**Kick-off: wall-mounted automatic transfer panel**

Farms, pumping stations and small clinics with a standby generator need their supply changed over when nobody is there. We will make a wall cabinet that feeds one load from mains or generator, watches both, starts the generator and transfers by itself. Volume is 3,000 a year.

**Electrical.** 400/230 V, 50 Hz, three phases and a switched neutral, 45 A continuous. The two sources must never be joined, even if a main contact welds. If the control electronics or the generator's 12 V battery fails, the load must stay on healthy mains or return to it. Switching must work at 85% of nominal voltage. Fault level is 6 kA, behind the site's 50 A gG fuses.

**Site.** Indoor plant rooms up to 40 °C, dusty and splashed: IP54. The free space is 450 mm wide, 680 high and 240 deep, over everything that sticks out. Mass is under 30 kg, for two fitters. It hangs on four M8 bolts. Cables enter from below: three for power through M32 entries, one for control through M20. Service vans carry 10 x 38 fuses and 35 mm rail devices.

**Use.** The operator reads and commands the panel with the door shut. The door opens with a 5 mm double-bit key (DIN 43668) at no more than 3 N m. It swings at least 100 degrees, stays where it is left, and takes 50 N at its free edge against the end of its travel. With the door open, a 12 mm test finger must reach nothing live. The main contacts must be open to inspection without disconnecting power cables.

**Cost.** 650 euros at the factory gate. The main switching devices must be our own, because we promise spares for twenty years.

We are a switchgear maker. We have no press large enough for cabinet panels, and the wiring benches can't take a whole cabinet.

# The design

**Which way it must fail**

The hardest line in the brief is the dead controller. A motor-driven changeover switch is compact and can't join two sources, but if the battery dies while it stands on the generator, it stays there. I choose two four-pole contactors with 230 V coils, each fed by its own source. The mains coil runs through the break contact of a controller relay, the generator coil through a make contact. With the controller dead, both relays drop and the load goes to mains. A controller that hangs with a relay pulled in would never let it go, and could keep the load off healthy mains. The board therefore feeds both relay coils through a separate timer with its own clock. It cuts them off when the program's main loop has sent no pulse for 1 s, and keeps them off until pulses return. Neither the relays nor the timer are on the model's board yet.

Two contactors can join the sources, so each coil's feed also passes a microswitch that is closed only while the other contactor is open. A welded contact needs a mechanical block as well. A pawl hangs between the two carriers' fingers; the first finger to move swings it under the other.

**Fitting two contactors, their wires and a controller**

One above the other, the contactors would keep the cabinet narrow. Each block is 118 mm long, and 264 mm lie between the top wiring duct and the terminals. At the brief's full height that becomes about 337, which leaves 101 mm for four sets of wire ends, 25 each. A lug already projects 8 mm past the block, so a 16 mm² wire would have to bend in 17. Side by side at 110 mm pitch they fit between the upright ducts in a 400 mm cabinet.

The load sides are joined by four flat copper links. With the generator's poles in mirror order the links nest at 16 mm pitch, and no power wires cross.

The operator works with the door shut, so the controller goes into the door, above a wiring duct. That sets the depth. The mounting plate's front is 13.2 mm from the cabinet's back, the load wires reach 106 mm off it, and the door's duct with its lid takes 63 behind the door face. That is 182, so I make the body 200 deep.

**The contactor**

A single break per pole needs a flexible braid and, for the same 9 mm of open gap plus 1.5 of overtravel, a 10.5 mm stroke. A sprung bridge that breaks twice, 4.5 mm each, needs only 6 mm, and a magnet's pull falls quickly with its gap.

The springs set the load on the magnet. The return spring (1.5 mm wire, 28.5 mean diameter, 2.5 coils) has 0.86 N/mm, so it gives 5 N open and 10 N closed. Each bridge's spring has about 3 N/mm; compressed 2 mm as the tips touch and 3.5 mm at the end, it gives 6 and 10.6 N. The magnet therefore faces about 33 N at touch and 53 N sealed, plus friction. For a 20 x 14 mm centre leg and 2,900 turns I estimate 45 and 63 N at 85% voltage, still to be tested.

At 45 A the bridge's 8 x 2 mm waist carries 2.8 A/mm². The fixed contact carries 3.2 beside its terminal hole, where (11 - 5.3) x 2.5 = 14 mm² remain. The links have 20 mm² along their run; beside a screw hole only 9 remain, but there the contact clamped underneath shares the current. Tips are silver tin oxide. Two steel splitter plates at each break receive the arc.

The mouldings are glass-filled PA6 V0. Both contactors are identical, and one is turned round so that the microswitches and coil tags face outward. This halves the moulds, and one fixed contact shape serves sixteen places. The cost aim asks for that.

**Cabinet, seal and door**

Stainless steel would need no paint, but the price and an indoor site point to DC01 with powder, 1.2 mm for the body and 1.5 for the door. With no large press, the panels are laser cut and bent: back and sides in one piece, roof and floor welded on, seams ground flush. The mounting plate and gland plate are 2 mm pre-galvanised sheet and need no coating.

Round the opening the sheet forms a gutter and a 9 mm sealing lip. The door's foam is 5.5 mm thick and closes to 4.0, a 27% squeeze. I choose soft polyurethane: at about 14 kPa on 18,600 mm² it pushes with 260 N, roughly 65 N at each of the two locks. With a 10 degree ramp, a 31 mm arm and friction of 0.2, that is 65 x 0.031 x 0.38 = 0.8 N m at the key, plus the drag of the O-ring and wave washer.

The hinges sit inside the door's flange, so nothing projects sideways. A slotted rail and a 200 mm stay stop the door at 110 degrees. 50 N at 385 mm from the hinge axis is 19 N m; the stay pulls at a 60 mm lever, so it carries about 320 N. Beside its pin hole it has (20 - 7.3) x 2 = 25 mm², hence 13 MPa. A wave washer on the sliding pin brakes the door.

**A front that keeps water out**

The controller's bezel is PC-ABS, clamped through the door on a sponge gasket. Silicone keys press steel domes on the board, and an overlay seals the pane and the lamps' light pipes. A snapped-on rear cover shields the board between its two rows of plugs when the door is open. Sixteen wires cross the hinge in a wrapped 240 mm loop, tied at both ends so that the door pulls on no terminal.

**Bought parts and order of work**

Rails, fuse holders, terminals, ducts, relay, microswitches, plugs and fasteners are bought. Cams, clamps, splitters and contacts are stamped, load links laser cut, lock housings die cast, cores stamped and ground, gaskets die cut.

The benches can't take a cabinet, so the mounting plate is the unit of wiring. Contactors are built from the base upward and screwed to the plate with the interlock between them. Rail devices, power wires and loom follow. The plate then goes into the coated body on four studs. The door is fitted out separately, its six plugs are connected while it stands open beside the hinges, and then it is hung. The stay's pivot screw, the earth strap's lower end, cams and gland plate come last.

**Check against the brief**

- Space: met, 400 x 607 x 211 mm over gland screws and keys. The cable cleats below aren't drawn and must fit in the remaining 73 mm.
- Mass: estimated at 20 kg, of which about 13 is cabinet, door and mounting plate; to be weighed.
- 45 A at 40 °C: to be tested. I estimate 35 W of losses; 0.64 m² of free wall at 5 W/m²K sheds 64 W at a 20 K rise.
- Sources never joined: to be tested. With one contactor closed I estimate 0.9 mm of movement at the other, all play included. Pulled together, both move up to 2.5 mm as the carriers cock. The contacts touch at 4.5.
- Dead controller or battery: not shown yet. The mains coil is wired for a relay's break contact, which closes when the controller loses its supply, but that relay must still be added to the board and the return to mains tested. When the controller hangs with a relay pulled in: to be tested once the relays and the timer are on the board, with the program halted in either position. The timer takes 1 s and I allow 0.1 s for relays and contactors, so the load should be back on healthy mains after 1.1 s.
- 85% voltage: to be tested.
- 6 kA: to be tested, and a weak spot. I expect the bridges to lift at about 3.5 kA peak, so the panel depends on the site's fuses, and the tips must be inspected after a short circuit. This stays open: the fuses' let-through peak at 6 kA must be read from their curves. If it is above 3.5 kA, the contact springs and magnet must grow, or the buyer be asked for faster fuses.
- IP54: to be tested.
- M8 bolts, M32 and M20 entries, 10 x 38 fuses, 35 mm rail: met, with four 8.5 mm holes, three of 32.3 and one of 20.3, nine fuse ways and two rails.
- Operation with the door shut: met, by twelve keys and a display on the front.
- Watching, starting and transferring by itself: not shown. The wires are there; the board's circuit and program have yet to be designed.
- Key torque: 0.8 N m plus drag calculated; to be tested. The lock's 5 mm pin is drawn for the DIN 43668 key, whose fit is to be tried.
- Door travel: met, 110 degrees. Staying where left: to be tested.
- 50 N on the open door: to be tested. The stay itself has ample strength, 13 MPa where DC01 yields at 140 or more; the slotted rail, pins, hinges and welds still have to prove theirs, first by calculation at the stay's 320 N.
- Test finger: to be tested. The arc covers' screw openings are 10.6 mm, and the links are epoxy coated.
- Contact inspection: met; each arc cover comes off with two screws while the lugs stay on.
- 650 euros: not costed; parts and labour must be priced before release. Mild steel, bare galvanised plates and repeated parts serve it.
- Own switching devices: met; in the contactors only fasteners, pins and microswitches are bought.

One more trade-off: 12 V and 400 V wires share ducts, which saves room but means that every wire in them, even for 12 V, has insulation for mains, rated 300/500 V or more.

design.py (build123d, millimetres) builds the pieces and their assembly, and ends with product, the parts list, where each made piece names the folder of its shop programs. Its other words: bodies: what moves as one, the first standing still; joins: how the copies of a body hold; joints: a tree, each at 0 in the pose drawn; stops: copies that meet at the end of a range; loops: pins that close a linkage; followers: pushed along until they touch; springs: their two ends; order: each copy with the way it comes from, and how far; show: about six seconds of the product at work; stands: false if it is held, hung or bolted down; mounted: what a wall, door or bench holds; along: threaded on before the wire is fixed; pushed: stays until it is moved on; in_place: wound, tied or threaded where it sits; yearly: how many are made in a year; spec: the ratings, loads, sizes and flows of such a product; turn: leaves its place by turning; harnesses: wires and cables with their ends, holds and runs, cut to length. Part 1 of 3:

FILE: design.py
"""Wall-mounted automatic transfer panel: 45 A, 400/230 V, two interlocked four-pole contactors."""
from math import acos, asin, atan2, copysign, degrees, dist, hypot, radians, sqrt, tan

from build123d import *


# Body: x right, y into the wall, z up from its middle
WIDTH, HEIGHT, DEPTH = 400, 600, 200
SHEET = 1.2  # also its inside bend radius
OPEN_W, OPEN_H, LIP_END, RETURN, LIP_Y, FACE_Y = 354, 558, 362, 9, 5.5, 21.5  # gutter and sealing lip
WALL_HOLE, WALL_HOLES = 8.5, GridLocations(360, 560, 2, 2).locations
ENTRY, ENTRY_Y, ENTRY_LAP = (285, 65), 125, 15  # cable opening in the floor
ENTRY_SCREWS = GridLocations(100, 80, 4, 2).locations
GLANDS = {20: [-105], 32: [-50, 10, 70]}  # ISO metric gland holes, 0.3 over
PLATE_T, ENTRY_SEAL, ENTRY_GAP, SPACER = 2, 3, 2, 8
FOOT = ENTRY_GAP + PLATE_T + 3.1  # down to the heads of the gland plate's screws

# Door, seen from the front: x right, y up, z out of its face
DOOR_W, DOOR_H, DOOR_D, DOOR_T, DOOR_R = 392, 596, 14, 1.5, 1
SEAL_W, SEAL_T = 10, 5.5
LOCKS = [(-155, 231), (-155, -231)]
LOCK_HEAD, LOCK_D, LOCK_FLATS, SPINDLE, DRIVE = 23, 19, 16, 9, 6.3  # M19 x 1 cam-lock hole, 16 across flats
LOCK_SEAL, LOCK_GAP, LOCK_SEAT, WAVE, CAM_T, CAM_Z = 1, 0.8, 6, 0.6, 3, FACE_Y + SHEET
CAM_L, CAM_W, CAM_WING, CAM_LEAD, LUG_R, LUG_ARC, LOCK_TURN = 31, 13, (15, 12), 10, 7, 50, 90
INSERT_END, INSERT_TAP = LOCK_SEAT - CAM_Z - CAM_T + 0.2, 10
SIGN, SIGN_T, SIGN_Y = 100, 0.8, -165
RIVETS = PolarLocations(48.5, 3, 90).locations
PIN, COLLAR, EYE, LEAF, TAIL, BODY_LEAF, DOOR_LEAF = 5, 1.5, 5.2, 30, 8, 2, 2.5  # concealed hinges
PIN_OUT, CLIP_Z, CLIP = LEAF + 3, LEAF + 0.5, (7, 3.2, 0.6)  # a DIN 6799 clip keeps the door on each pin
HINGE_X = DOOR_W / 2 - DOOR_T - DOOR_LEAF - EYE / 2
HINGE_Y = LIP_Y + SHEET + BODY_LEAF + EYE / 2
HINGES = (215, -215)
CORNER = DOOR_T + DOOR_R

# Door stay: a link from an angle across the sill, whose pin, braked by a wave washer, runs to the end of a slot on the door
SWING, STAY_L, STAY_W, STAY_T, STAY_PIN, SHOULDER, STAY_RAIL, STAY_BRACKET = 110, 200, 20, 2, 7, 3, 286, 394
HINGE_AT, STAY_AT, SLOT_Y, STAY_Z = Vector(HINGE_X, HINGE_Y), Vector(70, 35), 17, 7 - OPEN_H / 2
STAY_SEEN = [HINGE_AT + (STAY_AT - HINGE_AT).rotate(Axis.Z, -turn) for turn in (0, SWING)]  # from the door, shut and open
SLOT_SHUT, SLOT_OPEN = (at.X - sqrt(STAY_L ** 2 - (at.Y - SLOT_Y) ** 2) for at in STAY_SEEN)
STAY_SHUT, STAY_OPEN = (degrees(asin((at.Y - SLOT_Y) / STAY_L)) for at in STAY_SEEN)

# Controller, seen from the front
DRAFT, WALL, PILOT = 0.5, 2.5, 2.4
ROOT, SHUT_OFF = WALL / 2, 3  # radius at the foot of a moulded wall; lean where a mould's halves shut on each other
CONTROL_Y, BEZEL, CASE, CUTOUT = 174, (246, 176), (217, 158), (218, 159)
FACE, CASE_D, RIM_GAP, RIM_SEAL, RIM_SEAL_W, FILM = 9, 10, 2, 3, 4.5, 0.25
WINDOW, WINDOW_AT, PANE, LAMP = (75, 45), (-27.5, 21.5), 1, 3
KEY, SQUARE, KEY_PITCH, KEY_RIM, DOME = 15, (15, 14), 20, 2.2, (8.4, 0.55)
ROUND_KEYS = [(62 + i * KEY_PITCH, 24.5 + j * KEY_PITCH) for i, j in ((0, 0), (0, 1), (0, -1), (-1, 0), (1, 0), (-1, -1))]
ROUND_KEYS += [(90, -23.5), (90, -43.5), (-69.5, -33.5), (-29.5, -33.5)]
SQUARE_KEYS = [(3, -32.5), (31.5, -32.5)]
LAMPS = [(-97, 35), (-97, 28.5)] + [(x, -21) for x in (-69.5, -49.5, -29.5)] + [(54.5, y) for y in (-21, -33, -45)]
CLAMPS, CLAMP, CLAMP_T = GridLocations(228, 86, 2, 2).locations, (9, 16, 16), 1.5
SPARE_HOLES = GridLocations(229, 128, 2, 2).locations

# Controller, seen from behind: x toward the locks, y up, z into the cabinet
BOARD, BOARD_T = (211, 152), 1.6
BOARD_SCREWS = [(-92, 48), (-28, 44), (12, 55), (98, 10), (-72, -10), (-74, -54), (-17, -50), (50, -46)]
COVER, COVER_H, COVER_T, BAY_FLOOR = (212, 123), 33, 2, 9
BAY = [(-115, -31), (-99, -19), (-61, -19), (-61, 26), (-99, 26), (-115, 38)]
VENTS = {1: (31, 6.3), -1: (25, 7.9)}  # upper and lower edge: count, pitch
BARBS, BARB_W, BARB_H = (-32, 32), 8, 2.8
RESTS, REST, REST_Z = GridLocations(COVER[0], 90, 2, 2).locations, (4.4, 6), CASE_D - BOARD_T
ROW = 69.5
PLUGS = {"JD": (-64, ROW, 2, 5.08), "JE": (-44.5, ROW, 4, 3.81), "JF": (-9.5, ROW, 7, 5.08),  # x, y, ways, pitch
         "JG": (40, ROW, 7, 5.08), "JH": (81, ROW, 7, 5.08), "JO": (-42.5, -ROW, 6, 5.08), "JN": (-9, -ROW, 8, 3.81),
         "JM": (23.5, -ROW, 7, 3.81), "JL": (53, -ROW, 4, 5.08), "JI": (83.5, -ROW, 6, 5.08)}
SERIAL_AT, NETWORK_AT, USB_AT, TAB_AT = (-96.5, 2), (-79.5, 7), (-90, 68.5), (-77, ROW)
CODING = {"JF": 6, "JG": 2, "JH": 4, "JI": 1, "JO": 3}  # like plugs carry coding pins at different ways, which are not drawn

# Mounting plate, seen from the front
PLATE, PLATE_Y, STANDOFF, BUSH = (350, 548), 4, 10, 7.1
PLATE_STUDS = [Pos(0, PLATE_Y) * at for at in GridLocations(304, 524, 2, 2)]
RAIL_W, RAIL_H, RAIL_TROUGH = 35, 7.5, 27  # EN 60715 top-hat rail
FUSE_Y, FUSE_RAIL, MODULE, RELAY_X = 204, 325, 17.8, -8
FUSES = [9.5 + i * MODULE for i in range(9)]
LIGHT_FUSES, DOUBLE_X = FUSES[1:7], FUSES[7] + MODULE / 2
RELAY_WAYS = [RELAY_X - 3.75, RELAY_X + 3.75]
HOLDER_HALF, SOCKET_HALF, TERMINAL_HALF, MOUTH = 39.5, 39, 25, 18  # the rail devices' wire entries
WIRE_ENDS = [Rot(Z=turn) * Pos(0, HOLDER_HALF, MOUTH) * Rot(X=-90) for turn in (0, 180)]
MARKER, MARKER_AT, FERRULE, FERRULE_OUT = (5, 3.7, 13), 5, (6, 3.7, 10), 4
TERMINAL_Y, TERMINAL_RAIL, POWER_W, SIGNAL_W, STOP_W = -195, 250, 12, 5.2, 9.5
BLOCKS = [-68 + i * POWER_W for i in range(15)]
# each group lies under its poles and in their order, so that no power wires cross
CIRCUITS = {"mains": ("L1", "L2", "L3", "N", "PE"), "load": ("L1", "L2", "L3", "N", "PE"), "generator": ("N", "L3", "L2", "L1", "PE")}
WAYS = dict(zip([(circuit, pole) for circuit, poles in CIRCUITS.items() for pole in poles], BLOCKS))
LIVE_BLOCKS, EARTH_BLOCKS = ([x for (_, pole), x in WAYS.items() if (pole == "PE") == earth] for earth in (False, True))
TERMINAL_STEP, PICK_OFF, TAP_MOUTH = 32, (8, 9, 18), 39  # a pick-off terminal on each block's shoulder takes the thin wires
SIGNALS = [BLOCKS[0] - POWER_W / 2 - (i + 0.5) * SIGNAL_W for i in range(7)]
END_STOPS = (SIGNALS[-1] - (SIGNAL_W + STOP_W) / 2, BLOCKS[-1] + (POWER_W + STOP_W) / 2)
DUCT_W, DUCT_H, DUCT_T, DUCT_PITCH, DOOR_DUCT_PITCH = 40, 60, 1.5, 8.5, 12.5
TOP_DUCT_L, DUCT_L, DUCT_Y, DOOR_DUCT_Y = 350, 325, 114, 38
SIDE_X, SIDE_Y = 153, DUCT_Y - (DUCT_W + DUCT_L) / 2 - 3  # upright ducts
DUCTS = [Pos(0, DUCT_Y)] + [Pos(x, SIDE_Y) * Rot(Z=90) for x in (-SIDE_X, SIDE_X)]
DUCT_HOLES = GridLocations(280, 0, 2, 1).locations
RAIL_SCREWS = [Pos(s * (length / 2 - 12.5), y) for y, length in ((FUSE_Y, FUSE_RAIL), (TERMINAL_Y, TERMINAL_RAIL)) for s in (-1, 1)]
DUCT_SCREWS = [duct * hole for duct in DUCTS for hole in DUCT_HOLES]

# Contactor: x across the poles, y along the current, z off the plate
SWITCH_Y, SPACING, POLE, PARTITION = -35, 110, 16, 2.4
POLES = [(i - 1.5) * POLE for i in range(4)]
BASE, BASE_FOOT, HOUSING, BLOCK = (86, 62), 89, (85, 61), (4 * POLE + PARTITION, 118)
STROKE, WIPE, NOTCH = 6, 1.5, (14.4, 7)
CORE_L, STACK, TONGUE, LEG, SHADED, CORE_Z = 52, 20, 14, 8, 4.5, 4.5
FIXED_YOKE, FIXED_LEGS, MOVING_YOKE, MOVING_LEGS, RING = 8, 15, 10, 20, 1.5
BOBBIN_Z, BOBBIN_H, CHEEK, TUBE, FLANGE = CORE_Z + FIXED_YOKE, 24, 1.5, (STACK + 3.2, TONGUE + 3.2), (STACK + 22, 35.4)
POLE_Z, WINDING = BOBBIN_Z + FIXED_LEGS, 8.5
DECK = POLE_Z + STROKE + MOVING_LEGS + MOVING_YOKE
CONTACT_T, BRIDGE_T, LINK_T, LINK_W, TIP, TIP_T, TIP_Y, FIXING_Y, SCREW_Y = 2.5, 2, 2, 10, 7, 1.25, 12, 34.5, 45
CONTACT_TOP, PALM = DECK + WALL + CONTACT_T, 11
BRIDGE_Z = CONTACT_TOP + 2 * TIP_T + STROKE - WIPE
RETURN_SPRING = dict(wire=1.5, outer=30, active_coils=2.5, free_length=23, fitted_length=DECK - MOVING_YOKE - BOBBIN_Z - BOBBIN_H)
CONTACT_SPRING = dict(wire=0.7, outer=6.5, active_coils=4, free_length=13, fitted_length=11)  # 11 N a pole when closed
RETAINER_Z, LIFT = BRIDGE_Z + BRIDGE_T + CONTACT_SPRING["fitted_length"], 2.5
BAR, FINGER, FINGER_W, FINGER_T, CHAMBER, ARC_ROOF, CUSHION, PIN_HOLE = 7, 50, 4, 7, 33, 2, 3, 3.1
BARRIER, BARRIERS = (2.2, BAR + 0.3), GridLocations(POLE, 0, 3, 1).locations
SPLITTER_T, SPLITTER_Y, SPLITTER_Z, CHUTE_Y, TANG = 1, 16.5, (1.5, 4.5), 26, 5  # heights over the fixed contact
BOBBIN_SCREWS, RETAINER_SCREWS = GridLocations(50, 0, 2, 1).locations, GridLocations(4 * POLE, 0, 2, 1).locations
ENDS = [Rot(), Rot(Z=180)]
FOOT_SCREWS, DECK_SCREWS, ROOF_SCREWS = ([end * Pos(*at) for end in ENDS] for at in ((38, 37.5), (37, 25.5), (36.7, 11)))
BAYS = [Pos(x, 0) * end for x in POLES for end in ENDS]  # load end, supply end
NUTS, FIXINGS = ([bay * Pos(0, y) for bay in BAYS] for y in (SCREW_Y, FIXING_Y))
NUT_FLATS, NUT_H = 8, 4.7  # ISO 4032 M5
TAG_W, TAG_T, TAG_L, TAG_EYE, TAG_Z = 6.3, 0.8, 12, 4.5, 0.9  # DIN 46244 quick-connect tab
TAGS = [Pos(27.5, y) * Rot(Z=-90) for y in (-11, 11)]
WING, DROP, LOBE, RAMP, PIVOT_Z, PIVOT_PIN = 5.2, 11, 1, 25, 8.5, 3
FRAME_W, THROAT = NOTCH[0] - 0.4, SPACING / 2 - FINGER
RAMP_ARM = -Vector(WING, -DROP).rotate(Axis.Z, RAMP).Y - LOBE
ROCK = round(RAMP + degrees(atan2(THROAT, PIVOT_Z) - acos(RAMP_ARM / hypot(THROAT, PIVOT_Z))), 1)
# DIN 41635 A snap switch, from its plunger: holes and tab ends as (along, below the top)
MICRO, MICRO_Y, MICRO_HOLES, MICRO_TABS = (10.3, 27.8, 15.9), 9.1, [(-2, 13.1), (20.2, 2.8)], [(33, 19), (33, 9)]
PLUNGER, PRESSED, PLUNGER_TRAVEL, AUX_SEAT = 2.8, 1.8, 2.2, 49
AUX_X, HOOD_X, HOOD_L = AUX_SEAT + MICRO[0] / 2, 62, 28
# the carrier holds the first switch closed only while it is fully open, the second only when it is pulled in
AUX_AT = [Pos(AUX_X, 0, FINGER_T + PLUNGER - PRESSED) * Rot(Y=180), Pos(AUX_X, 0, PRESSED - PLUNGER - STROKE)]
AUX_SCREWS = [Pos(AUX_SEAT, y, (at * Pos(Z=-below)).position.Z) * Rot(Y=90) for at in AUX_AT for y, below in MICRO_HOLES]
LUG_L, BARREL, BARREL_Z, RECEPTACLE_L = 22, 7, 4.2, 12.5
CONTACTORS = [Pos(s * SPACING / 2, SWITCH_Y) for s in (-1, 1)]  # mains, generator
PLATE_SCREWS = RAIL_SCREWS + DUCT_SCREWS + [k * foot for k in CONTACTORS for foot in FOOT_SCREWS]

# Wiring on the plate
WIRE_Z, TAP_Z, TRUNK_OFF = RAIL_H + MOUTH, RAIL_H + TAP_MOUTH, -5
ARCH = [(64, 289, 30), (130, 288, 32)]  # ties over the fuse holders
ARCH_DOWN = [(140, 288, 32), (182, 288, 34), (182, 235, 36), (183, 145, 36), (185, 105, 42)]
CHARGER, CHARGER_TOPS = [(170, 245, 12), (170, 165, 20), (161.5, 142, 25), (161.5, 120, 25)], (280, 274)
GAP_Y, SWITCH_GAPS = SIDE_Y - 9 * DUCT_PITCH, [SIDE_Y + n * DUCT_PITCH for n in (-3.5, 12.5)]  # fingers broken out for bundles
GATHER_X, TAP_TIES = 128, {"mains": -88, "load": 46, "generator": 108}  # where single wires join into bundles
RISE, FALL, LOAD_ARCH, LOAD_PITCH = (-140, -120), (-105, -130), 53, 10  # bends of the power wires
MOUNT, MOUNT_FLOOR, MOUNT_TIE = (16, 26, 8.5), 2.5, 12  # screwed tie mounts
PILLAR, DOOR_PILLAR, PILLAR_TAP, PILLAR_STUD, LOAD_D = 80, 30, 10, 6, 17.5
PILLARS, LOAD_Z = [Pos(0, SWITCH_Y) * end * Pos(0, -SCREW_Y) for end in ENDS], PILLAR + MOUNT[2] + LOAD_D / 2

# Wiring to the door
LOOM_D, LOOM_CORNER, WALL_TIE, DOOR_LEAN = 15.6, (186, 80, 48), (-20, 74), 55
LOOP, LOOP_L = [(178, -50, 75), (172, -75, 105), (168, -50, 138), (168, 0, 138)], 240
STRAP, STRAP_L = [(130, 65, 40), (120, 45, 85), (138, 12, 125)], 230
SIGNAL_STUD = (-8 * DOOR_DUCT_PITCH, -70)

# Wiring behind the controller: the bundles' ties, and the place and the breakout at which they enter the duct
BUNDLE_Z, DOOR_TRUNK_Z, LOWER_TIES = COVER_H + 6, 35, -106
DUCT_ENTRIES = {name: (slots * DOOR_DUCT_PITCH, station) for name, slots, station in (("JD", -4, 1), ("JN", -1, 2), ("JL", 4.5, 3), ("JI", 7.5, 3))}
BUNDLES = {name: [(x, y, BUNDLE_Z) for x, y in ties] for name, ties in {
    "JD": [(-64, 49), (-56, 2), (-50, -58)], "JG": [(40, 54), (57, 5), (67, -52), (65, -80)], "JH": [(89, 52), (118, 3), (128, -54), (116, -83)]}.items()}

ON, UNDER = (Align.CENTER, Align.CENTER, Align.MIN), (Align.CENTER, Align.CENTER, Align.MAX)
CUT = Mode.SUBTRACT


def grown(size, by):
    return [side + 2 * by for side in size]


def both_sides(half):
    return half + [(-x, y) for x, y in reversed(half)]


def folded(middle, thickness, radius):
    """Section of a bent sheet about its middle line."""
    with BuildSketch() as section:
        with BuildLine():
            FilletPolyline(*middle, radius=radius + thickness / 2)
        trace(line_width=thickness)
    return section.sketch


def drafted(amount, angle=DRAFT, mode=Mode.ADD):
    """Extrudes the sketch along z, and drafts its sides from the sketch's plane."""
    prisms = extrude(amount=amount, dir=(0, 0, 1), mode=Mode.PRIVATE)
    box = prisms.bounding_box()
    neutral = Plane.XY.offset(box.min.Z if amount > 0 else box.max.Z)
    add([prism.draft(prism.faces().filter_by(Axis.Z, reverse=True), neutral, copysign(angle, amount)) for prism in prisms.solids()], mode=mode)


def round_roots(piece, z, radius=ROOT):
    """Fillets the corners where walls rise from a floor at height z."""
    level = piece.edges().filter_by_position(Axis.Z, z - 0.01, z + 0.01)
    fillet([edge for edge in level if all(piece.part.is_inside(edge @ 0.5 + (0, 0, step), 0.01) for step in (-0.1, 0.1))], radius)


def pilots(places, top, depth):
    """Cored holes for 2.9 mm thread-forming screws."""
    with Locations([at * Pos(Z=top) for at in places]):
        Cone(PILOT / 2 - depth / 200, PILOT / 2 + depth / 200, depth, align=UNDER, mode=CUT)


def sector(inner, outer, start, arc):
    with BuildSketch() as ring:
        with BuildLine():
            CenterArc((0, 0), (inner + outer) / 2, start, arc)
        trace(line_width=outer - inner)
    return ring.sketch


# ---------------------------------------------------------------- cabinet

def gutter(opening, outside):
    """Middle line from the sealing return over lip and front flange to the wall."""
    lip, wall, front, face = (opening + SHEET) / 2, (outside - SHEET) / 2, LIP_Y + SHEET / 2, FACE_Y + SHEET / 2
    return [(opening / 2 + RETURN, front), (lip, front), (lip, face), (wall, face)]


def make_shell():
    with BuildPart() as shell:
        with BuildSketch():
            add(folded(both_sides(gutter(OPEN_W, WIDTH) + [((WIDTH - SHEET) / 2, DEPTH - SHEET / 2)]), SHEET, SHEET))
        extrude(amount=HEIGHT / 2 - SHEET)
        for width, z in ((LIP_END, OPEN_H / 2), (WIDTH, OPEN_H / 2 + 2 * SHEET)):  # room for the roof's gutter
            with Locations((0, 0, z)):
                Box(width, 2 * (FACE_Y + 2 * SHEET), HEIGHT, align=ON, mode=CUT)
                Box(WIDTH, 2 * FACE_Y, HEIGHT, align=ON, mode=CUT)
        mirror(about=Plane.XY)
        with BuildSketch(Plane.XZ.offset(-DEPTH)), Locations(WALL_HOLES):
            Circle(WALL_HOLE / 2)
        extrude(amount=SHEET, mode=CUT)
    return shell.part


def make_roof():
    with BuildPart() as roof:
        with BuildSketch(Plane.YZ):
            add(folded([(y, z) for z, y in gutter(OPEN_H, HEIGHT)] + [(DEPTH, (HEIGHT - SHEET) / 2)], SHEET, SHEET))
        extrude(amount=WIDTH / 2, both=True)
        with GridLocations(WIDTH, 0, 2, 1):  # the lip ends short: the gutter drains, and the door's flange swings past
            Box(WIDTH - OPEN_W - 2 * RETURN, 2 * FACE_Y, HEIGHT, mode=CUT)
            with Locations((0, FACE_Y)):
                Box(WIDTH - LIP_END, 2 * (FACE_Y - HINGE_Y), OPEN_H + 4 * SHEET, mode=CUT)
    return roof.part


def make_floor():
    with BuildPart() as floor:
        add(make_roof())
        with BuildSketch(Pos(0, ENTRY_Y, HEIGHT / 2)):
            RectangleRounded(*ENTRY, 5)
            with Locations(ENTRY_SCREWS):
                Circle(5.4 / 2)
        extrude(amount=-SHEET, mode=CUT)
    return floor.part


def make_gland_plate():
    with BuildPart() as plate:
        with BuildSketch():
            RectangleRounded(*grown(ENTRY, ENTRY_LAP), 6)
        extrude(amount=PLATE_T)
        with Locations(ENTRY_SCREWS):
            Hole(4.5 / 2)
        for size, places in GLANDS.items():
            with Locations([(x, 0) for x in places]):
                Hole((size + 0.3) / 2)
    return plate.part


def make_gasket(inside, width, thickness, corner, screws=()):
    with BuildPart() as gasket:
        with BuildSketch():
            RectangleRounded(*grown(inside, width), corner)
            RectangleRounded(*inside, corner / 2, mode=CUT)
        extrude(amount=thickness)
        for place in screws:
            with Locations(place):
                Hole(SPACER / 2 - 0.25)  # grips its spacer
    return gasket.part


def make_gland_gasket():
    return make_gasket(ENTRY, ENTRY_LAP, ENTRY_SEAL, 6, ENTRY_SCREWS)


def make_door_gasket():
    return make_gasket((OPEN_W, OPEN_H), SEAL_W, SEAL_T, 6)


def make_bezel_gasket():
    return make_gasket(grown(BEZEL, -RIM_SEAL_W), RIM_SEAL_W, RIM_SEAL, 3)


def make_mounting_plate():
    with BuildPart() as plate:
        with BuildSketch():
            with Locations((0, PLATE_Y)):
                Rectangle(*PLATE)
            with Locations(WALL_HOLES):  # room for a socket spanner on the wall bolts
                Circle(14, mode=CUT)
        extrude(amount=-PLATE_T)
        with Locations(PLATE_STUDS):
            Hole(9 / 2)
        with Locations(PLATE_SCREWS + PILLARS):
            Hole(BUSH / 2)
    return plate.part


def make_door():
    flat_w, flat_h = grown((DOOR_W, DOOR_H), -CORNER)
    with BuildPart() as door:
        for plane, span, length in ((Plane.XZ, DOOR_W, flat_h), (Plane.YZ, DOOR_H, flat_w)):
            with BuildSketch(plane):
                add(folded(both_sides([((span - DOOR_T) / 2, -DOOR_D), ((span - DOOR_T) / 2, -DOOR_T / 2)]), DOOR_T, DOOR_R))
            extrude(amount=length / 2, both=True)
        with BuildSketch(Plane.XY.offset(-DOOR_D)):  # the flanges close the corners to 0.2
            with GridLocations(0, DOOR_H - DOOR_T, 1, 2):
                Rectangle(DOOR_W, DOOR_T)
            with GridLocations(DOOR_W - DOOR_T, 0, 2, 1):
                Rectangle(DOOR_T, DOOR_H - 2 * (DOOR_T + 0.2))
        extrude(amount=DOOR_D - CORNER)
        with BuildSketch(Pos(0, CONTROL_Y)):
            Rectangle(*CUTOUT)
            with Locations(CLAMPS):
                Circle(4.25)
            with Locations([(0, clamp.position.Y) for clamp in CLAMPS[:2]]):
                Rectangle(2 * CLAMPS[-1].position.X, 8.5)
            with Locations(SPARE_HOLES):
                Circle(4.5 / 2)
        with BuildSketch(), Locations(LOCKS):
            Circle(LOCK_D / 2 + 0.2)
            Rectangle(LOCK_FLATS + 0.4, LOCK_HEAD, mode=Mode.INTERSECT)
        with BuildSketch(Pos(0, SIGN_Y)), Locations(RIVETS):
            Circle(2.2 / 2)
        extrude(amount=-DOOR_T, mode=CUT)
    return door.part


def make_sign():
    with BuildPart() as sign:
        with BuildSketch() as outline:
            RegularPolygon(SIGN / sqrt(3), 3, rotation=90)
            fillet(outline.vertices(), 1)
        extrude(amount=SIGN_T)
        with Locations(RIVETS):
            Hole(2.2 / 2)
    return sign.part


def make_leaf(thickness, tail, leg=0):
    r = (EYE + thickness) / 2
    with BuildPart() as leaf:
        with BuildSketch():
            with BuildLine():
                if leg:
                    FilletPolyline((-tail, leg - r), (-tail, -r), (0, -r), radius=1.5 * thickness)
                else:
                    Line((-tail, -r), (0, -r))
                CenterArc((0, 0), r, -90, 290)
            trace(line_width=thickness)
        extrude(amount=LEAF)
    return leaf.part


def make_body_leaf():  # it lines the corner of the sealing lip
    return make_leaf(BODY_LEAF, HINGE_X - OPEN_W / 2 - SHEET - BODY_LEAF / 2, 12)


def make_door_leaf():
    return make_leaf(DOOR_LEAF, TAIL)


def pin_profile():
    knurl, seat, top = (EYE + 0.08) / 2, LEAF + COLLAR, LEAF + COLLAR + PIN_OUT  # the collar lies between the leaves
    return [(0, 0), (knurl - 0.5, 0), (knurl, 1), (knurl, LEAF), (4, LEAF), (4, seat), (PIN / 2, seat),
            (PIN / 2, top - 5), (PIN / 2 - 0.5, top - 3.5), (PIN / 2 - 0.5, top), (0, top)]


def make_hinge_pin():
    with BuildPart() as pin:
        with BuildSketch(Plane.XZ):
            Polygon(*pin_profile(), align=None)
            with Locations((CLIP[1] / 2, LEAF + COLLAR + CLIP_Z)):
                Rectangle(PIN, CLIP[2] + 0.05, align=Align.MIN, mode=CUT)
        revolve()
    return pin.part


def make_stay():
    with BuildPart() as stay:
        with BuildSketch(), Locations((-STAY_L / 2, 0)):
            SlotCenterToCenter(STAY_L, STAY_W)
        extrude(amount=STAY_T)
        Hole((STAY_PIN + 0.3) / 2)
        with Locations((-STAY_L, 0)):
            Hole(5.2 / 2)
    return stay.part


def make_angle(length, back, reach, leg):
    """A shelf for one of the stay's pins; the upright leg is welded on at y = back."""
    y, z = back + STAY_T / 2, -SHOULDER / 2
    with BuildPart() as angle:
        with BuildSketch(Plane.YZ):
            add(folded([(y, z + leg), (y, z), (reach, z)], STAY_T, STAY_T))
        extrude(amount=length / 2, both=True)
    return angle.part


def make_stay_rail():
    with BuildPart() as rail:
        add(make_angle(STAY_RAIL, DOOR_T, SLOT_Y + 11, 15))
        with BuildSketch():
            SlotCenterPoint(((SLOT_SHUT - 3 + SLOT_OPEN) / 2, SLOT_Y), (SLOT_OPEN - 0.25, SLOT_Y), STAY_PIN + 0.5)
        extrude(amount=-SHOULDER, mode=CUT)
    return rail.part


def make_stay_bracket():
    with BuildPart() as bracket:
        add(make_angle(STAY_BRACKET, FACE_Y + SHEET, STAY_AT.Y + 10, -22))
        with Locations(STAY_AT):
            Hole(5.2 / 2)
    return bracket.part


def make_lock_housing():
    end, bore, flat = WAVE - CAM_Z, SPINDLE / 2 + 0.1, LOCK_FLATS / 2
    with BuildPart() as housing:
        with Locations((0, 0, end)):
            Cylinder(LOCK_D / 2, LOCK_GAP - end, align=ON)
        with BuildSketch(Plane.XY.offset(end)):  # the die parts along the middle of the flats
            Polygon(*both_sides([(flat - 0.2, -LOCK_HEAD / 2), (flat, 0), (flat - 0.2, LOCK_HEAD / 2)]), align=None)
        extrude(amount=LOCK_GAP - end, mode=Mode.INTERSECT)
        with BuildSketch(Plane.XY.offset(LOCK_GAP)):
            Circle(LOCK_HEAD / 2)
        drafted(4 - LOCK_GAP, 5)
        fillet(housing.edges().sort_by(Axis.Z)[-1], 2.5)
        with BuildSketch(Plane.XY.offset(end)):  # the lug that stops the cam
            add(sector(LUG_R, LOCK_D / 2 - 0.7, 90 - LUG_ARC / 2, LUG_ARC))
        extrude(amount=-2.9)
        with BuildSketch(Plane.XZ):  # key recess, O-ring seat and bearing
            Polygon((0, 4), (8.2, 4), (7, 2.8), (6.7, -LOCK_SEAT), (5.75, -LOCK_SEAT), (5.7, -LOCK_SEAT - 2),
                    (bore, -LOCK_SEAT - 2), (bore - 0.2, end), (0, end), align=None)
        revolve(mode=CUT)
    return housing.part


def make_insert_casting():
    with BuildPart() as insert:  # origin on the housing's seat
        with BuildSketch():
            Circle(6.5)
        drafted(9, 1)
        with BuildSketch():
            Circle(SPINDLE / 2)
        drafted(LOCK_SEAT - CAM_Z, 0.8)
        with Locations((0, 0, 2)):  # takes the tube and bits of a DIN 43668 5 mm double-bit key
            Cone(4.6, 4.85, 7, align=ON, mode=CUT)
        with BuildSketch(Plane.XY.offset(9)):
            Rectangle(LOCK_D, 3, rotation=45)
        drafted(-7, 2, mode=CUT)
        with BuildSketch(Plane.XY.offset(2)):
            Circle(5 / 2)
        drafted(7, 1.5)
        with Locations((0, 0, INSERT_END)):
            Box(DRIVE, DRIVE, CAM_T - 0.2, align=ON)
            Cone(1.55, 1.3, -INSERT_END, align=ON, mode=CUT)
    return insert.part


def make_lock_insert():
    with BuildPart() as insert:
        add(make_insert_casting())
        with Locations((0, 0, INSERT_END)):
            Cylinder(4 / 2, INSERT_TAP, align=ON, mode=CUT)
            Cylinder(3.3 / 2, INSERT_TAP + 3, align=ON, mode=CUT)
    return insert.part


def make_cam():
    half = LOCK_D / 2
    knee = Vector(CAM_W - half + CAM_T, -CAM_T / 2)
    tip = knee + Vector(CAM_WING[1], 0).rotate(Axis.Z, -CAM_LEAD)
    with BuildPart() as cam:
        with BuildSketch() as outline:
            Polygon((half, -half), (half, half), (3 - half, half), (-half - 2, CAM_W - half), (-CAM_L, CAM_W - half), (-CAM_L, -half), align=None)
            fillet([v for v in outline.vertices() if v.X > 0 or v.Y < 0], 5)
        extrude(amount=-CAM_T)
        with BuildSketch(Plane.YZ.offset(-CAM_L)):  # a wing on the leading side ramps under the body's flange
            add(folded([(0, -CAM_T / 2), knee, tip], CAM_T, CAM_T))
        extrude(amount=CAM_WING[0])
        fillet(cam.faces().sort_by(Axis.Y)[-1].edges().sort_by(SortBy.LENGTH)[:2], 3)
        with BuildSketch():
            Rectangle(DRIVE + 0.1, DRIVE + 0.1)
            add(sector(LUG_R - 0.2, LOCK_D, 90 - LOCK_TURN - LUG_ARC / 2, LOCK_TURN + LUG_ARC))
        extrude(amount=-CAM_T, mode=CUT)
    return cam.part


# ---------------------------------------------------------------- controller

def key_outline(square, by=0):
    with BuildSketch() as outline:
        RectangleRounded(*grown(SQUARE, by), max(1.5 + by, 1)) if square else Circle(KEY / 2 + by)
    return outline.sketch


def snap_window(x, y, length):
    """Where a barb of the rear cover catches"""
    return Pos(x, y, 0.2 - BOARD_T) * Box(length, BARB_W + 0.4, BARB_H + 0.35, align=UNDER, mode=Mode.PRIVATE)


def make_bezel():
    inside = Plane.XY.offset(FACE - WALL)
    bosses = [(-x, y) for x, y in BOARD_SCREWS]
    with BuildPart() as bezel:
        with BuildSketch(Plane.XY.offset(RIM_GAP)):
            RectangleRounded(*BEZEL, 3)
        drafted(FACE + 0.5 - RIM_GAP, 1)
        fillet(bezel.edges().group_by(Axis.Z)[-1], 1)
        with BuildSketch(Plane.XY.offset(FACE)):  # the overlay lies inside a raised rim
            RectangleRounded(*grown(BEZEL, -WALL), 1)
        extrude(amount=1, mode=CUT)
        with BuildSketch():
            RectangleRounded(*grown(BEZEL, -WALL), 1.5)
        drafted(FACE - WALL, 1, mode=CUT)
        with BuildSketch(inside):  # the case passes through the door
            Rectangle(*CASE)
        drafted(WALL - FACE - CASE_D)
        with BuildSketch(Plane.XY.offset(-CASE_D)):
            RectangleRounded(*grown(CASE, -2.2), 1.5)
        drafted(FACE - WALL + CASE_D, mode=CUT)
        round_roots(bezel, FACE - WALL, 0.8)  # a larger radius would sink the face
        with BuildSketch(inside):  # clamp bosses, tied to the case
            with Locations(CLAMPS):
                Circle(3.7)
            with Locations([(0, clamp.position.Y) for clamp in CLAMPS[:2]]):
                Rectangle(2 * CLAMPS[-1].position.X, 1.6)
            Rectangle(*grown(CASE, -1), mode=CUT)
        drafted(WALL - FACE - CASE_D)
        with BuildSketch(Plane.XY.offset(-CASE_D)), Locations(CLAMPS):
            Circle(2.9 / 2)
        drafted(FACE - WALL + CASE_D, mode=CUT)
        with BuildSketch(inside):  # bosses and ledges for the board
            with Locations(bosses):
                Circle(3.1)
            with GridLocations(38, CASE[1] - 7, 6, 2):
                Rectangle(1.5, 5)
            with Locations(CLAMPS), GridLocations(0, 12, 1, 2):  # these bear on the door and set the gasket's squeeze
                Rectangle(1.6, 6)
            with GridLocations(38, BEZEL[1] - 2 * RIM_SEAL_W - 5.2, 6, 2):  # these centre the gasket under the rim
                Rectangle(1.5, 5)
            with GridLocations(BEZEL[0] - 2 * RIM_SEAL_W - 11.2, 74, 2, 3):
                Rectangle(11, 1.5)
        drafted(WALL - FACE)
        with BuildSketch(inside), Locations(WINDOW_AT):  # a frame round the display
            Rectangle(*grown(WINDOW, 5.6))
            Rectangle(*grown(WINDOW, 4.2), mode=CUT)
        drafted(-4)
        pilots([Rot(Y=180) * Pos(*at) for at in BOARD_SCREWS], 0, FACE - 2)
        for square, places in enumerate((ROUND_KEYS, SQUARE_KEYS)):  # key guides
            with BuildSketch(inside), Locations(places):
                add(key_outline(square, 1.7))
            drafted(KEY_RIM + WALL - FACE)
            with BuildSketch(), Locations(places):
                add(key_outline(square, 0.15))
            drafted(FACE + 1, mode=CUT)
        with BuildSketch(inside):
            with Locations(WINDOW_AT):
                RectangleRounded(*WINDOW, 1)
            with Locations(LAMPS):
                Circle(LAMP / 2 + 0.1)
        extrude(amount=WALL, mode=CUT)
        with BuildSketch(Plane.XY.offset(FACE)):  # the overlay seals the pane and the light pipes into these rebates
            with Locations(WINDOW_AT):
                RectangleRounded(*grown(WINDOW, 3), 2)
            with Locations(LAMPS):
                Circle(LAMP / 2 + 1.15)
        extrude(amount=-PANE, mode=CUT)
        add([snap_window(side * CASE[0] / 2, y, 6) for side in (-1, 1) for y in BARBS], mode=CUT)
    return bezel.part


def make_overlay():
    with BuildPart() as overlay:
        with BuildSketch():
            RectangleRounded(*grown(BEZEL, -WALL - 0.25), 1)
            with Locations(WINDOW_AT):
                RectangleRounded(*WINDOW, 1, mode=CUT)
            for square, places in enumerate((ROUND_KEYS, SQUARE_KEYS)):
                with Locations(places):
                    add(key_outline(square, 0.2), mode=CUT)
            with Locations(LAMPS):
                Circle(LAMP / 2 + 0.1, mode=CUT)
        extrude(amount=FILM)
    return overlay.part


def make_pane():
    with BuildPart() as pane:
        with BuildSketch():
            RectangleRounded(*grown(WINDOW, 2.7), 2)
        extrude(amount=PANE)
    return pane.part


def make_key(square):
    """Silicone key: its rim is clamped to the board, and a thin web lets the stem collapse the dome."""
    with BuildPart() as key:
        with BuildSketch():
            add(key_outline(square, 2.2))
            add(key_outline(square, 1), mode=CUT)
        extrude(amount=KEY_RIM + 0.5)
        with BuildSketch(Plane.XY.offset(1)):
            add(key_outline(square, 1))
        extrude(amount=0.4)
        with BuildSketch(Plane.XY.offset(1)):
            add(key_outline(square))
        drafted(FACE + 0.5)
        with BuildSketch():
            add(key_outline(square, -1.8))
        drafted(FACE - 2, 1, mode=CUT)
        with BuildSketch(Plane.XY.offset(FACE - 2)):
            Circle(3)
        drafted(DOME[1] + 2.6 - FACE, 1)
        with Locations((0, 0, DOME[1])):
            Cylinder(1.25, 0.6, align=ON)
    return key.part


def make_round_key():
    return make_key(False)


def make_square_key():
    return make_key(True)


def make_board():
    with BuildPart() as board:
        Box(*BOARD, BOARD_T, align=ON)
        with Locations(BOARD_SCREWS):
            Hole(3.2 / 2)
        for (x, y), drop, span, size in ((NETWORK_AT, 3, 11.4, 3.2), (USB_AT, 0, 12, 2.3)):  # the sockets' pegs
            with Locations((x, y - drop)), GridLocations(span, 0, 2, 1):
                Hole(size / 2)
        with Locations(TAB_AT):
            Hole(1.5 / 2)
    return board.part


def cover_form(inset):
    """The rear cover as a solid, with the sunk bay of the data sockets."""
    with BuildPart() as form:
        with BuildSketch():
            RectangleRounded(*grown(COVER, -inset), 3 - inset / 2)
        drafted(COVER_H - inset, 1)
        with BuildSketch(Plane.XY.offset(COVER_H)):
            Polygon(*BAY, align=None)
            offset(amount=inset + 0.5, kind=Kind.INTERSECTION)
        drafted(BAY_FLOOR - inset - COVER_H, 2, mode=CUT)
        floor, end = (form.faces().sort_by_distance((x, 0, z))[0] for x, z in ((NETWORK_AT[0], BAY_FLOOR - inset), (BAY[2][0], COVER_H / 2)))
        fillet(floor.edges().sort_by(Axis.X)[1:] + end.edges().sort_by(SortBy.LENGTH)[:2], COVER_T / 2 + inset)
    return form.part


def cover_hollow():
    """The room inside the rear cover"""
    with BuildPart() as hollow:
        add(cover_form(COVER_T))
        with BuildSketch():  # behind the vents the walls lean further
            Rectangle(BEZEL[0], COVER[1] - 2 * COVER_T + 1.4)
        drafted(COVER_H, SHUT_OFF, mode=Mode.INTERSECT)
        fillet(hollow.edges().group_by(Axis.Z)[-1], COVER_T / 2)
    return hollow.part


def make_rear_cover():
    side = COVER[0] / 2
    with BuildPart() as cover:
        add(cover_form(0))
        with BuildSketch(*[Plane.XZ.offset(y) for y in BARBS]):
            Polygon(*both_sides([(side - 0.2, 0), (side + 1, BARB_H - 0.6), (side + 1, BARB_H)]), align=None)
        extrude(amount=BARB_W / 2, both=True)
        with BuildSketch(Plane.XY.offset(REST_Z)), Locations(RESTS):  # it rests on the bezel's case, clear of the thickest board
            Rectangle(*REST)
        drafted(COVER_T, 1)
        Box(*BEZEL, 0.3, align=ON, mode=CUT)
        add(cover_hollow(), mode=CUT)
        with BuildSketch(Plane.XY.offset(COVER_H)):
            for edge, (count, pitch) in VENTS.items():
                with Locations((0, edge * COVER[1] / 2)), GridLocations(pitch, 0, count, 1):
                    Rectangle(pitch / 2, 10)
        drafted(-12, 1, mode=CUT)
        with BuildSketch(Plane.XY.offset(BAY_FLOOR)):
            with Locations(SERIAL_AT):
                Rectangle(13.5, 32)
            with Locations(NETWORK_AT):
                Rectangle(17.5, 22)
        extrude(amount=-COVER_T, mode=CUT)
    return cover.part


def make_clamp():
    length, width, height = CLAMP
    with BuildPart() as clamp:
        with BuildSketch(Plane.YZ):
            add(folded(both_sides([((width - CLAMP_T) / 2, 0), ((width - CLAMP_T) / 2, height - CLAMP_T / 2)]), CLAMP_T, CLAMP_T))
        extrude(amount=length / 2, both=True)
        Hole(3.8 / 2)
    return clamp.part


# ---------------------------------------------------------------- contactors and interlock

def switch_bosses(places):
    with Locations(places):
        Cone(3.2, 3, 7.5, align=UNDER)
    pilots(places, 0, 6.5)


def coil_window(tag):
    """Lets an insulated receptacle, but no finger, in to a coil tag."""
    return tag * Pos(0, TAG_L + 3, BOBBIN_Z + TAG_Z + TAG_T / 2) * Box(9.5, 6, 6, mode=Mode.PRIVATE)


def make_contactor_base():
    with BuildPart() as base:
        with BuildSketch():
            RectangleRounded(*BASE, 4)
        drafted(DECK)
        with BuildSketch():
            RectangleRounded(BASE_FOOT, BASE_FOOT, 4)
            with Locations(FOOT_SCREWS):
                Circle(4.5 / 2, mode=CUT)
        extrude(amount=WALL)
        with BuildSketch(Plane.XY.offset(DECK)) as room:
            Rectangle(*grown(BASE, -WALL))
            with Locations(DECK_SCREWS):
                Rectangle(8, 8, mode=CUT)
            fillet(room.vertices(), 2)
        drafted(WALL - DECK, mode=CUT)
        round_roots(base, WALL)
        with BuildSketch(), Locations(DECK_SCREWS):  # the screw towers are cored from the foot
            RectangleRounded(5.6, 5.6, ROOT)
        drafted(DECK - 8, mode=CUT)
        with BuildSketch(Plane.XY.offset(WALL)), GridLocations(STACK + 2.2, 0, 2, 1):  # the core stands between two ribs
            Rectangle(1.8, BASE[1] - 3)
        drafted(6)
        with BuildSketch(Plane.XY.offset(WALL)), Locations(BOBBIN_SCREWS):
            Circle(3.2)
        drafted(BOBBIN_Z - WALL)
        pilots(BOBBIN_SCREWS, BOBBIN_Z, BOBBIN_Z - WALL)
        pilots(DECK_SCREWS, DECK, 8)
        with BuildSketch(Plane.XY.offset(DECK)):  # side windows for the carrier's fingers and the interlock
            Rectangle(SPACING, NOTCH[0])
        drafted(-NOTCH[1], mode=CUT)
        switch_bosses([Pos(Z=DECK) * at for at in AUX_SCREWS[2:]])
        add([coil_window(tag) for tag in TAGS], mode=CUT)
    return base.part


def make_e_core(yoke, legs):
    with BuildPart() as core:
        with BuildSketch(Plane.YZ):
            Rectangle(CORE_L, yoke + legs, align=ON[1:])
            with Locations((0, yoke)), GridLocations((CORE_L + TONGUE) / 2 - LEG, 0, 2, 1):
                Rectangle((CORE_L - TONGUE) / 2 - LEG, legs, align=ON[1:], mode=CUT)
        extrude(amount=STACK / 2, both=True)
    return core.part


def make_fixed_core():
    with BuildPart() as core:
        add(make_e_core(FIXED_YOKE, FIXED_LEGS))
        with Locations((0, 0, FIXED_YOKE + FIXED_LEGS)):
            Box(STACK, TONGUE, 0.1, align=UNDER, mode=CUT)  # gap against residual magnetism
            with GridLocations(0, CORE_L - 2 * SHADED - RING - 0.3, 1, 2):  # grooves for the shading rings
                Box(STACK, RING + 0.3, RING + 1, align=UNDER, mode=CUT)
    return core.part


def make_moving_core():
    with BuildPart() as core:
        add(make_e_core(MOVING_YOKE, MOVING_LEGS))
        with Locations(Pos(0, 0, MOVING_YOKE / 2) * Rot(Y=90)):
            Hole(3 / 2)
    return core.part


def make_shading_ring():
    window = STACK + 0.6, SHADED + 0.2
    with BuildPart() as ring:
        with BuildSketch():
            RectangleRounded(*grown(window, RING), 1)
            Rectangle(*window, mode=CUT)
        extrude(amount=RING)
    return ring.part


def make_cushion():
    with BuildPart() as cushion:
        with BuildSketch():
            RectangleRounded(STACK, CORE_L - 12, 1)
        extrude(amount=CUSHION)
    return cushion.part


def make_bobbin():
    x, y = TUBE[0] / 2, TUBE[1] / 2
    with BuildPart() as bobbin:
        with BuildSketch(Plane.YZ):  # cheeks and tube fall away toward the two slides
            Polygon((0, 0), (FLANGE[1] / 2, 0), (FLANGE[1] / 2, CHEEK - 0.2), (0, CHEEK), align=None)
        extrude(amount=FLANGE[0] / 2, both=True)
        mirror(about=Plane.XY.offset(BOBBIN_H / 2))
        with BuildSketch() as tube:
            Polygon(*both_sides([(x, 0), (x - 0.1, y)]), align=None)
            fillet(tube.vertices().group_by(Axis.Y)[-1], 1)
        extrude(amount=BOBBIN_H)
        fillet(bobbin.edges(Select.NEW).filter_by_position(Axis.Y, 1, y + 1), CHEEK / 2)
        mirror(about=Plane.XZ)
        with BuildSketch():
            Polygon(*both_sides([(FLANGE[0] / 2 - 0.5, -FLANGE[1]), (FLANGE[0] / 2, 0), (FLANGE[0] / 2 - 0.5, FLANGE[1])]), align=None)
        extrude(amount=BOBBIN_H, mode=Mode.INTERSECT)
        with Locations(BOBBIN_SCREWS[1]):  # this ear carries the coil's tags
            Box(13, FLANGE[1] - 2, CHEEK, align=ON)
        with Locations(BOBBIN_SCREWS):
            Box(13, 12, CHEEK, align=ON)
            Hole(3.2 / 2)
        with BuildSketch(), Locations(TAGS):
            Circle(3)
        drafted(-8.5)
        with BuildSketch(Plane.XY.offset(TAG_Z)), Locations(TAGS):
            Rectangle(TAG_W + 0.2, 2 * (TAG_EYE + 2))
        extrude(amount=CHEEK, mode=CUT)
        pilots(TAGS, TAG_Z, TAG_Z + 8.5)
        with BuildSketch(Plane.XY.offset(BOBBIN_H)):  # seat of the return spring
            Circle(RETURN_SPRING["outer"] / 2 + 1.5)
            Circle(RETURN_SPRING["outer"] / 2 + 0.3, mode=CUT)
        extrude(amount=1.5)
        with BuildSketch():  # the bore guides the moving core over its whole stroke
            Rectangle(*grown((STACK, TONGUE), 0.4))
        drafted(BOBBIN_H, mode=CUT)
    return bobbin.part


def make_coil():
    with BuildPart() as coil:
        with BuildSketch():
            RectangleRounded(*grown(TUBE, WINDING), WINDING + 1)
            RectangleRounded(*TUBE, 1, mode=CUT)
        extrude(amount=BOBBIN_H - 2 * CHEEK)
        fillet([edge for end in coil.faces().filter_by(Axis.Z) for edge in end.inner_wires().edges()], CHEEK / 2)
    return coil.part

def make_carrier():
    top = RETAINER_Z - DECK
    with BuildPart() as carrier:
        with BuildSketch():
            Rectangle(4 * POLE + BAR, BAR)
        drafted(top)
        with BuildSketch(), Locations((-FINGER, 0)):  # fingers for the interlock and the auxiliary switches
            Rectangle(FINGER + AUX_X + 3, FINGER_W, align=(Align.MIN, Align.CENTER))
        drafted(FINGER_T)
        with BuildSketch(Plane.XY.offset(top)), GridLocations(POLE, 0, 4, 1):  # a fork for each bridge
            Rectangle(8.5, 2 * BAR)
        drafted(BRIDGE_Z - RETAINER_Z, mode=CUT)
        pilots(GridLocations(POLE, 0, 5, 1), top, RETAINER_Z - BRIDGE_Z)
        with BuildSketch():  # coring
            Rectangle(STACK - 1, 3)
            with GridLocations(47, 0, 2, 1):
                Rectangle(20, 3)
        drafted(BRIDGE_Z - DECK - WALL, mode=CUT)
        with BuildSketch(), GridLocations(STACK + 3, 0, 2, 1):  # cheeks for the moving core
            Rectangle(2.8, BAR)
        drafted(-9)
        with Locations(Pos(0, 0, -MOVING_YOKE / 2) * Rot(Y=90)):
            Hole(PIN_HOLE / 2)
    return carrier.part


def make_retainer():
    headroom = DECK + CHAMBER - RETAINER_Z - WALL
    with BuildPart() as retainer:
        Box(4 * POLE + BAR + 0.4, BARRIER[1], WALL, align=ON)
        with BuildSketch(), GridLocations(POLE, 0, 4, 1):  # spring spigots
            Circle(2.1)
        drafted(LIFT - CONTACT_SPRING["fitted_length"], 1)
        with BuildSketch(Plane.XY.offset(WALL)):  # spine
            Rectangle(4 * POLE - BAR, 2.2)
        drafted(headroom - 0.5)
        with BuildSketch(Plane.XY.offset(WALL)), Locations(BARRIERS):  # close the partitions, run in the cover and show the position
            Rectangle(*BARRIER)
        drafted(headroom + STROKE + 1)
        with Locations(RETAINER_SCREWS):
            Hole(3.2 / 2)
    return retainer.part


def finger_notch():
    """Lets the carrier's fingers out through the housing's end walls."""
    with BuildPart() as notch:
        with BuildSketch():
            Rectangle(HOUSING[0] + 2, FINGER_W + 1.3)
        drafted(FINGER_T + 0.3, SHUT_OFF)
    return notch.part


def make_contact_housing():
    end = (HOUSING[0] - PARTITION) / 2
    walls = [-end, *[i * POLE for i in range(-2, 3)], end]
    with BuildPart() as housing:
        Box(*HOUSING, WALL, align=ON)
        Box(*BLOCK, WALL, align=ON)
        with BuildSketch(Plane.XY.offset(WALL)):
            Rectangle(*HOUSING)
            Rectangle(*BLOCK)
        drafted(CHAMBER - WALL)
        with BuildSketch(Plane.XZ) as troughs:  # these leave five partitions and two end walls
            for left, right in zip(walls, walls[1:]):
                half = (right - left - PARTITION) / 2
                with Locations(((left + right) / 2, WALL)):
                    Polygon(*both_sides([(half, 0), (half + CHAMBER * tan(radians(DRAFT)), CHAMBER)]), align=None)
            fillet(troughs.vertices().group_by(Axis.Y)[0], PARTITION / 2)
        extrude(amount=BLOCK[1], both=True, mode=CUT)
        with BuildSketch(Plane.XY.offset(WALL)), Locations(DECK_SCREWS):  # seats for the screws' heads
            Circle(2.9)
        extrude(amount=ROOT, mode=CUT)
        with BuildSketch(Plane.XY.offset(WALL)):
            with GridLocations(HOUSING[0] - 8, 0, 2, 1):  # these guide the carrier's ends
                Rectangle(7, 2.4)
            with Locations(ROOF_SCREWS):
                Rectangle(9, 6.5)
        drafted(CHAMBER - WALL)
        with BuildSketch(Plane.XY.offset(WALL)), Locations(BAYS), Locations((0, SPLITTER_Y - 1.2)), GridLocations(LINK_W + 2.5, 0, 2, 1):
            Rectangle(2.2, 2)  # ribs that key the fixed contacts and keep the splitters home
        drafted(CONTACT_T + SPLITTER_Z[-1] + 2)
        with BuildSketch(Plane.XY.offset(CHAMBER)):  # the carrier's guide
            Rectangle(4 * POLE + BAR + 1, BAR + 0.85)
        drafted(-CHAMBER, mode=CUT)
        add(finger_notch(), mode=CUT)
        with BuildSketch(), Locations(NUTS):  # pockets for the terminal nuts
            RegularPolygon(NUT_FLATS / 2 + 1.7, 6, major_radius=False)
        drafted(-4.2)
        for places, radius in ((NUTS, 4.3), (FIXINGS, 3)):  # blind bosses cover the live screws' ends
            with BuildSketch(), Locations(places):
                Circle(radius)
            drafted(-7.5)
        pilots(FIXINGS, WALL, 8.5)
        with BuildSketch(), Locations(NUTS):
            Circle(5.6 / 2)
        drafted(-6, mode=CUT)
        with BuildSketch(Plane.XY.offset(WALL)), Locations(NUTS):
            RegularPolygon(NUT_FLATS / 2 + 0.15, 6, major_radius=False)
        drafted(-NUT_H - 0.2, mode=CUT)
        with BuildSketch(), Locations(ROOF_SCREWS):
            Circle(1.9)
        drafted(CHAMBER - 10, mode=CUT)
        pilots(ROOF_SCREWS, CHAMBER, 10)
        with Locations(DECK_SCREWS):
            Hole(3.2 / 2)
        switch_bosses(AUX_SCREWS[:2])
    return housing.part


def tang_slots(bay):
    slot = Box(TANG - 0.06, 4, SPLITTER_T, align=ON, mode=Mode.PRIVATE)
    return [bay * Pos(0, CHUTE_Y + 2, CONTACT_TOP - DECK - CHAMBER + z) * slot for z in SPLITTER_Z]


def make_arc_cover():
    contact, width, end = CONTACT_TOP - DECK - CHAMBER, POLE - 2.2, BLOCK[1] / 2
    with BuildPart() as cover:
        with BuildSketch():
            RectangleRounded(*BLOCK, 1)
            RectangleRounded(HOUSING[0], 30, 1)
            with Locations((HOOD_X, 0)):  # a hood over the bare terminal of the 230 V auxiliary switch
                Rectangle(HOOD_X - HOUSING[0] / 2 + 2, HOOD_L, align=(Align.MAX, Align.MIN))
            with Locations(NUTS):  # pass a terminal screw but no 12 mm finger
                Circle(5.3, mode=CUT)
            with Locations(ROOF_SCREWS):
                Circle(3.2 / 2, mode=CUT)
        extrude(amount=ARC_ROOF)
        with BuildSketch(), Locations((HOOD_X, 0)):
            Rectangle(ARC_ROOF, HOOD_L, align=(Align.MAX, Align.MIN))
        drafted(-8.5)
        with BuildSketch(), Locations(BAYS), Locations((0, BAR / 2 + 0.5)), GridLocations(width - 1.2, 0, 2, 1):  # lips straddle the partitions
            Rectangle(1.2, end - BAR / 2 - 0.5, align=ON[1:])
        drafted(-3)
        with BuildSketch(), Locations(BAYS), Locations((0, CHUTE_Y)):  # these carry the splitters; the arc vents beside them
            Rectangle(TANG + 4, 3, align=ON[1:])
        drafted(contact + 0.3)
        with BuildSketch(), Locations(BAYS), Locations((0, end - 2.4)):  # shrouds shut the bays down to the lug's palm
            Rectangle(width, 2.4, align=ON[1:])
        drafted(contact + 2 * LINK_T + 0.5)
        with BuildSketch(Plane.XY.offset(contact)), Locations(BAYS), Locations((0, end)):
            Rectangle(BARREL + 1, 6)
        drafted(LINK_T + BARREL_Z + BARREL / 2 + 0.5, mode=CUT)
        with BuildSketch(), Locations(BARRIERS):  # collars: no hand can press the contacts shut
            Rectangle(*grown(BARRIER, 1.8))
        drafted(STROKE + 1.5)
        with BuildSketch(), Locations(BARRIERS):
            Rectangle(*grown(BARRIER, 0.1))
        drafted(STROKE + 1.5, mode=CUT)
        add([slot for bay in BAYS for slot in tang_slots(bay)], mode=CUT)
    return cover.part


def make_fixed_contact():
    with BuildPart() as contact:
        with BuildSketch() as outline:
            with Locations((0, TIP_Y - 4.5)):
                Rectangle(LINK_W, FIXING_Y - TIP_Y, align=ON[1:])
            with Locations((0, FIXING_Y - 4.5)):  # the palm lies flat between the partitions' rounded feet
                Rectangle(PALM, SCREW_Y - FIXING_Y + 10, align=ON[1:])
            fillet(outline.vertices(), 0.2)
        extrude(amount=CONTACT_T)
        with Locations((0, FIXING_Y)):
            Hole(3.2 / 2)
        with Locations((0, SCREW_Y)):
            Hole(5.3 / 2)
    return contact.part


def make_bridge():
    with BuildPart() as bridge:
        with BuildSketch():
            RectangleRounded(POLE - 6.6, 2 * TIP_Y + 9, 4)  # leaves the creepage for 400 V
            with GridLocations(POLE, 0, 2, 1):
                RectangleRounded(POLE / 2, BAR + 0.2, 0.4, mode=CUT)
        extrude(amount=BRIDGE_T)
    return bridge.part


def make_contact_tip():
    with BuildPart() as tip:
        Cylinder(TIP / 2, TIP_T, align=ON)
        chamfer(tip.edges().sort_by(Axis.Z)[-1], 0.3)
    return tip.part


def make_splitter():
    """Lies across the arc; the V draws it in, and the tang is pressed into the cover."""
    shoulder, side = CHUTE_Y + 0.15, POLE / 2 - 1.5
    with BuildPart() as splitter:
        with BuildSketch() as outline:
            Polygon((0, SPLITTER_Y + 5.5), *both_sides([(side - 1.8, SPLITTER_Y), (side, SPLITTER_Y), (side, shoulder),
                                                        (TANG / 2, shoulder), (TANG / 2, shoulder + 3.2)]), align=None)
            fillet([v for v in outline.vertices() if dist((abs(v.X), v.Y), (TANG / 2, shoulder)) > 1], 0.5)
        extrude(amount=SPLITTER_T)
    return splitter.part


def make_coil_tag():
    with BuildPart() as tag:
        with BuildSketch():
            with Locations((0, -TAG_EYE - 2)):
                RectangleRounded(TAG_W, TAG_EYE + 2 + TAG_L, 1, align=ON[1:])
            Circle(3.2 / 2, mode=CUT)
            with Locations((0, -TAG_EYE)):  # solder eye
                Circle(1.5 / 2, mode=CUT)
        extrude(amount=TAG_T)
    return tag.part


def make_link(pole):
    """The generator's poles lie in mirror order, so the four links nest without crossing."""
    x, y = SPACING / 2 + POLES[pole], BLOCK[1] / 2 + 9 + pole * POLE
    with BuildPart() as link:
        with BuildSketch():
            add(folded(both_sides([(x, SCREW_Y - 6), (x, y)]), LINK_W, 3))
        extrude(amount=LINK_T)
        with Locations(both_sides([(x, SCREW_Y)])):
            Hole(5.5 / 2)
    return link.part


def make_interlock_frame():
    with BuildPart() as frame:
        with BuildSketch(Plane.XY.offset(-NOTCH[1])):  # its lugs reach into both contactors' windows
            Rectangle(SPACING - HOUSING[0] + 5, FRAME_W)
        drafted(NOTCH[1] - 0.25)
        with BuildSketch(Plane.XY.offset(-NOTCH[1])):  # cheeks
            Rectangle(FRAME_W, FRAME_W)
        drafted(NOTCH[1] + PIVOT_Z + 5)
        with BuildSketch(Plane.XY.offset(-NOTCH[1])):  # the floor spaces the contactors
            Rectangle(SPACING - HOUSING[0] - 0.1, FRAME_W)
        drafted(-WALL - 0.5)
        with BuildSketch(Plane.XY.offset(PIVOT_Z + 5)):
            Rectangle(SPACING, BAR + 1.5)
        drafted(-PIVOT_Z - NOTCH[1] - 5.5, mode=CUT)
        with Locations(Pos(0, 0, PIVOT_Z) * Rot(X=90)):
            Hole(PIVOT_PIN / 2)
    return frame.part
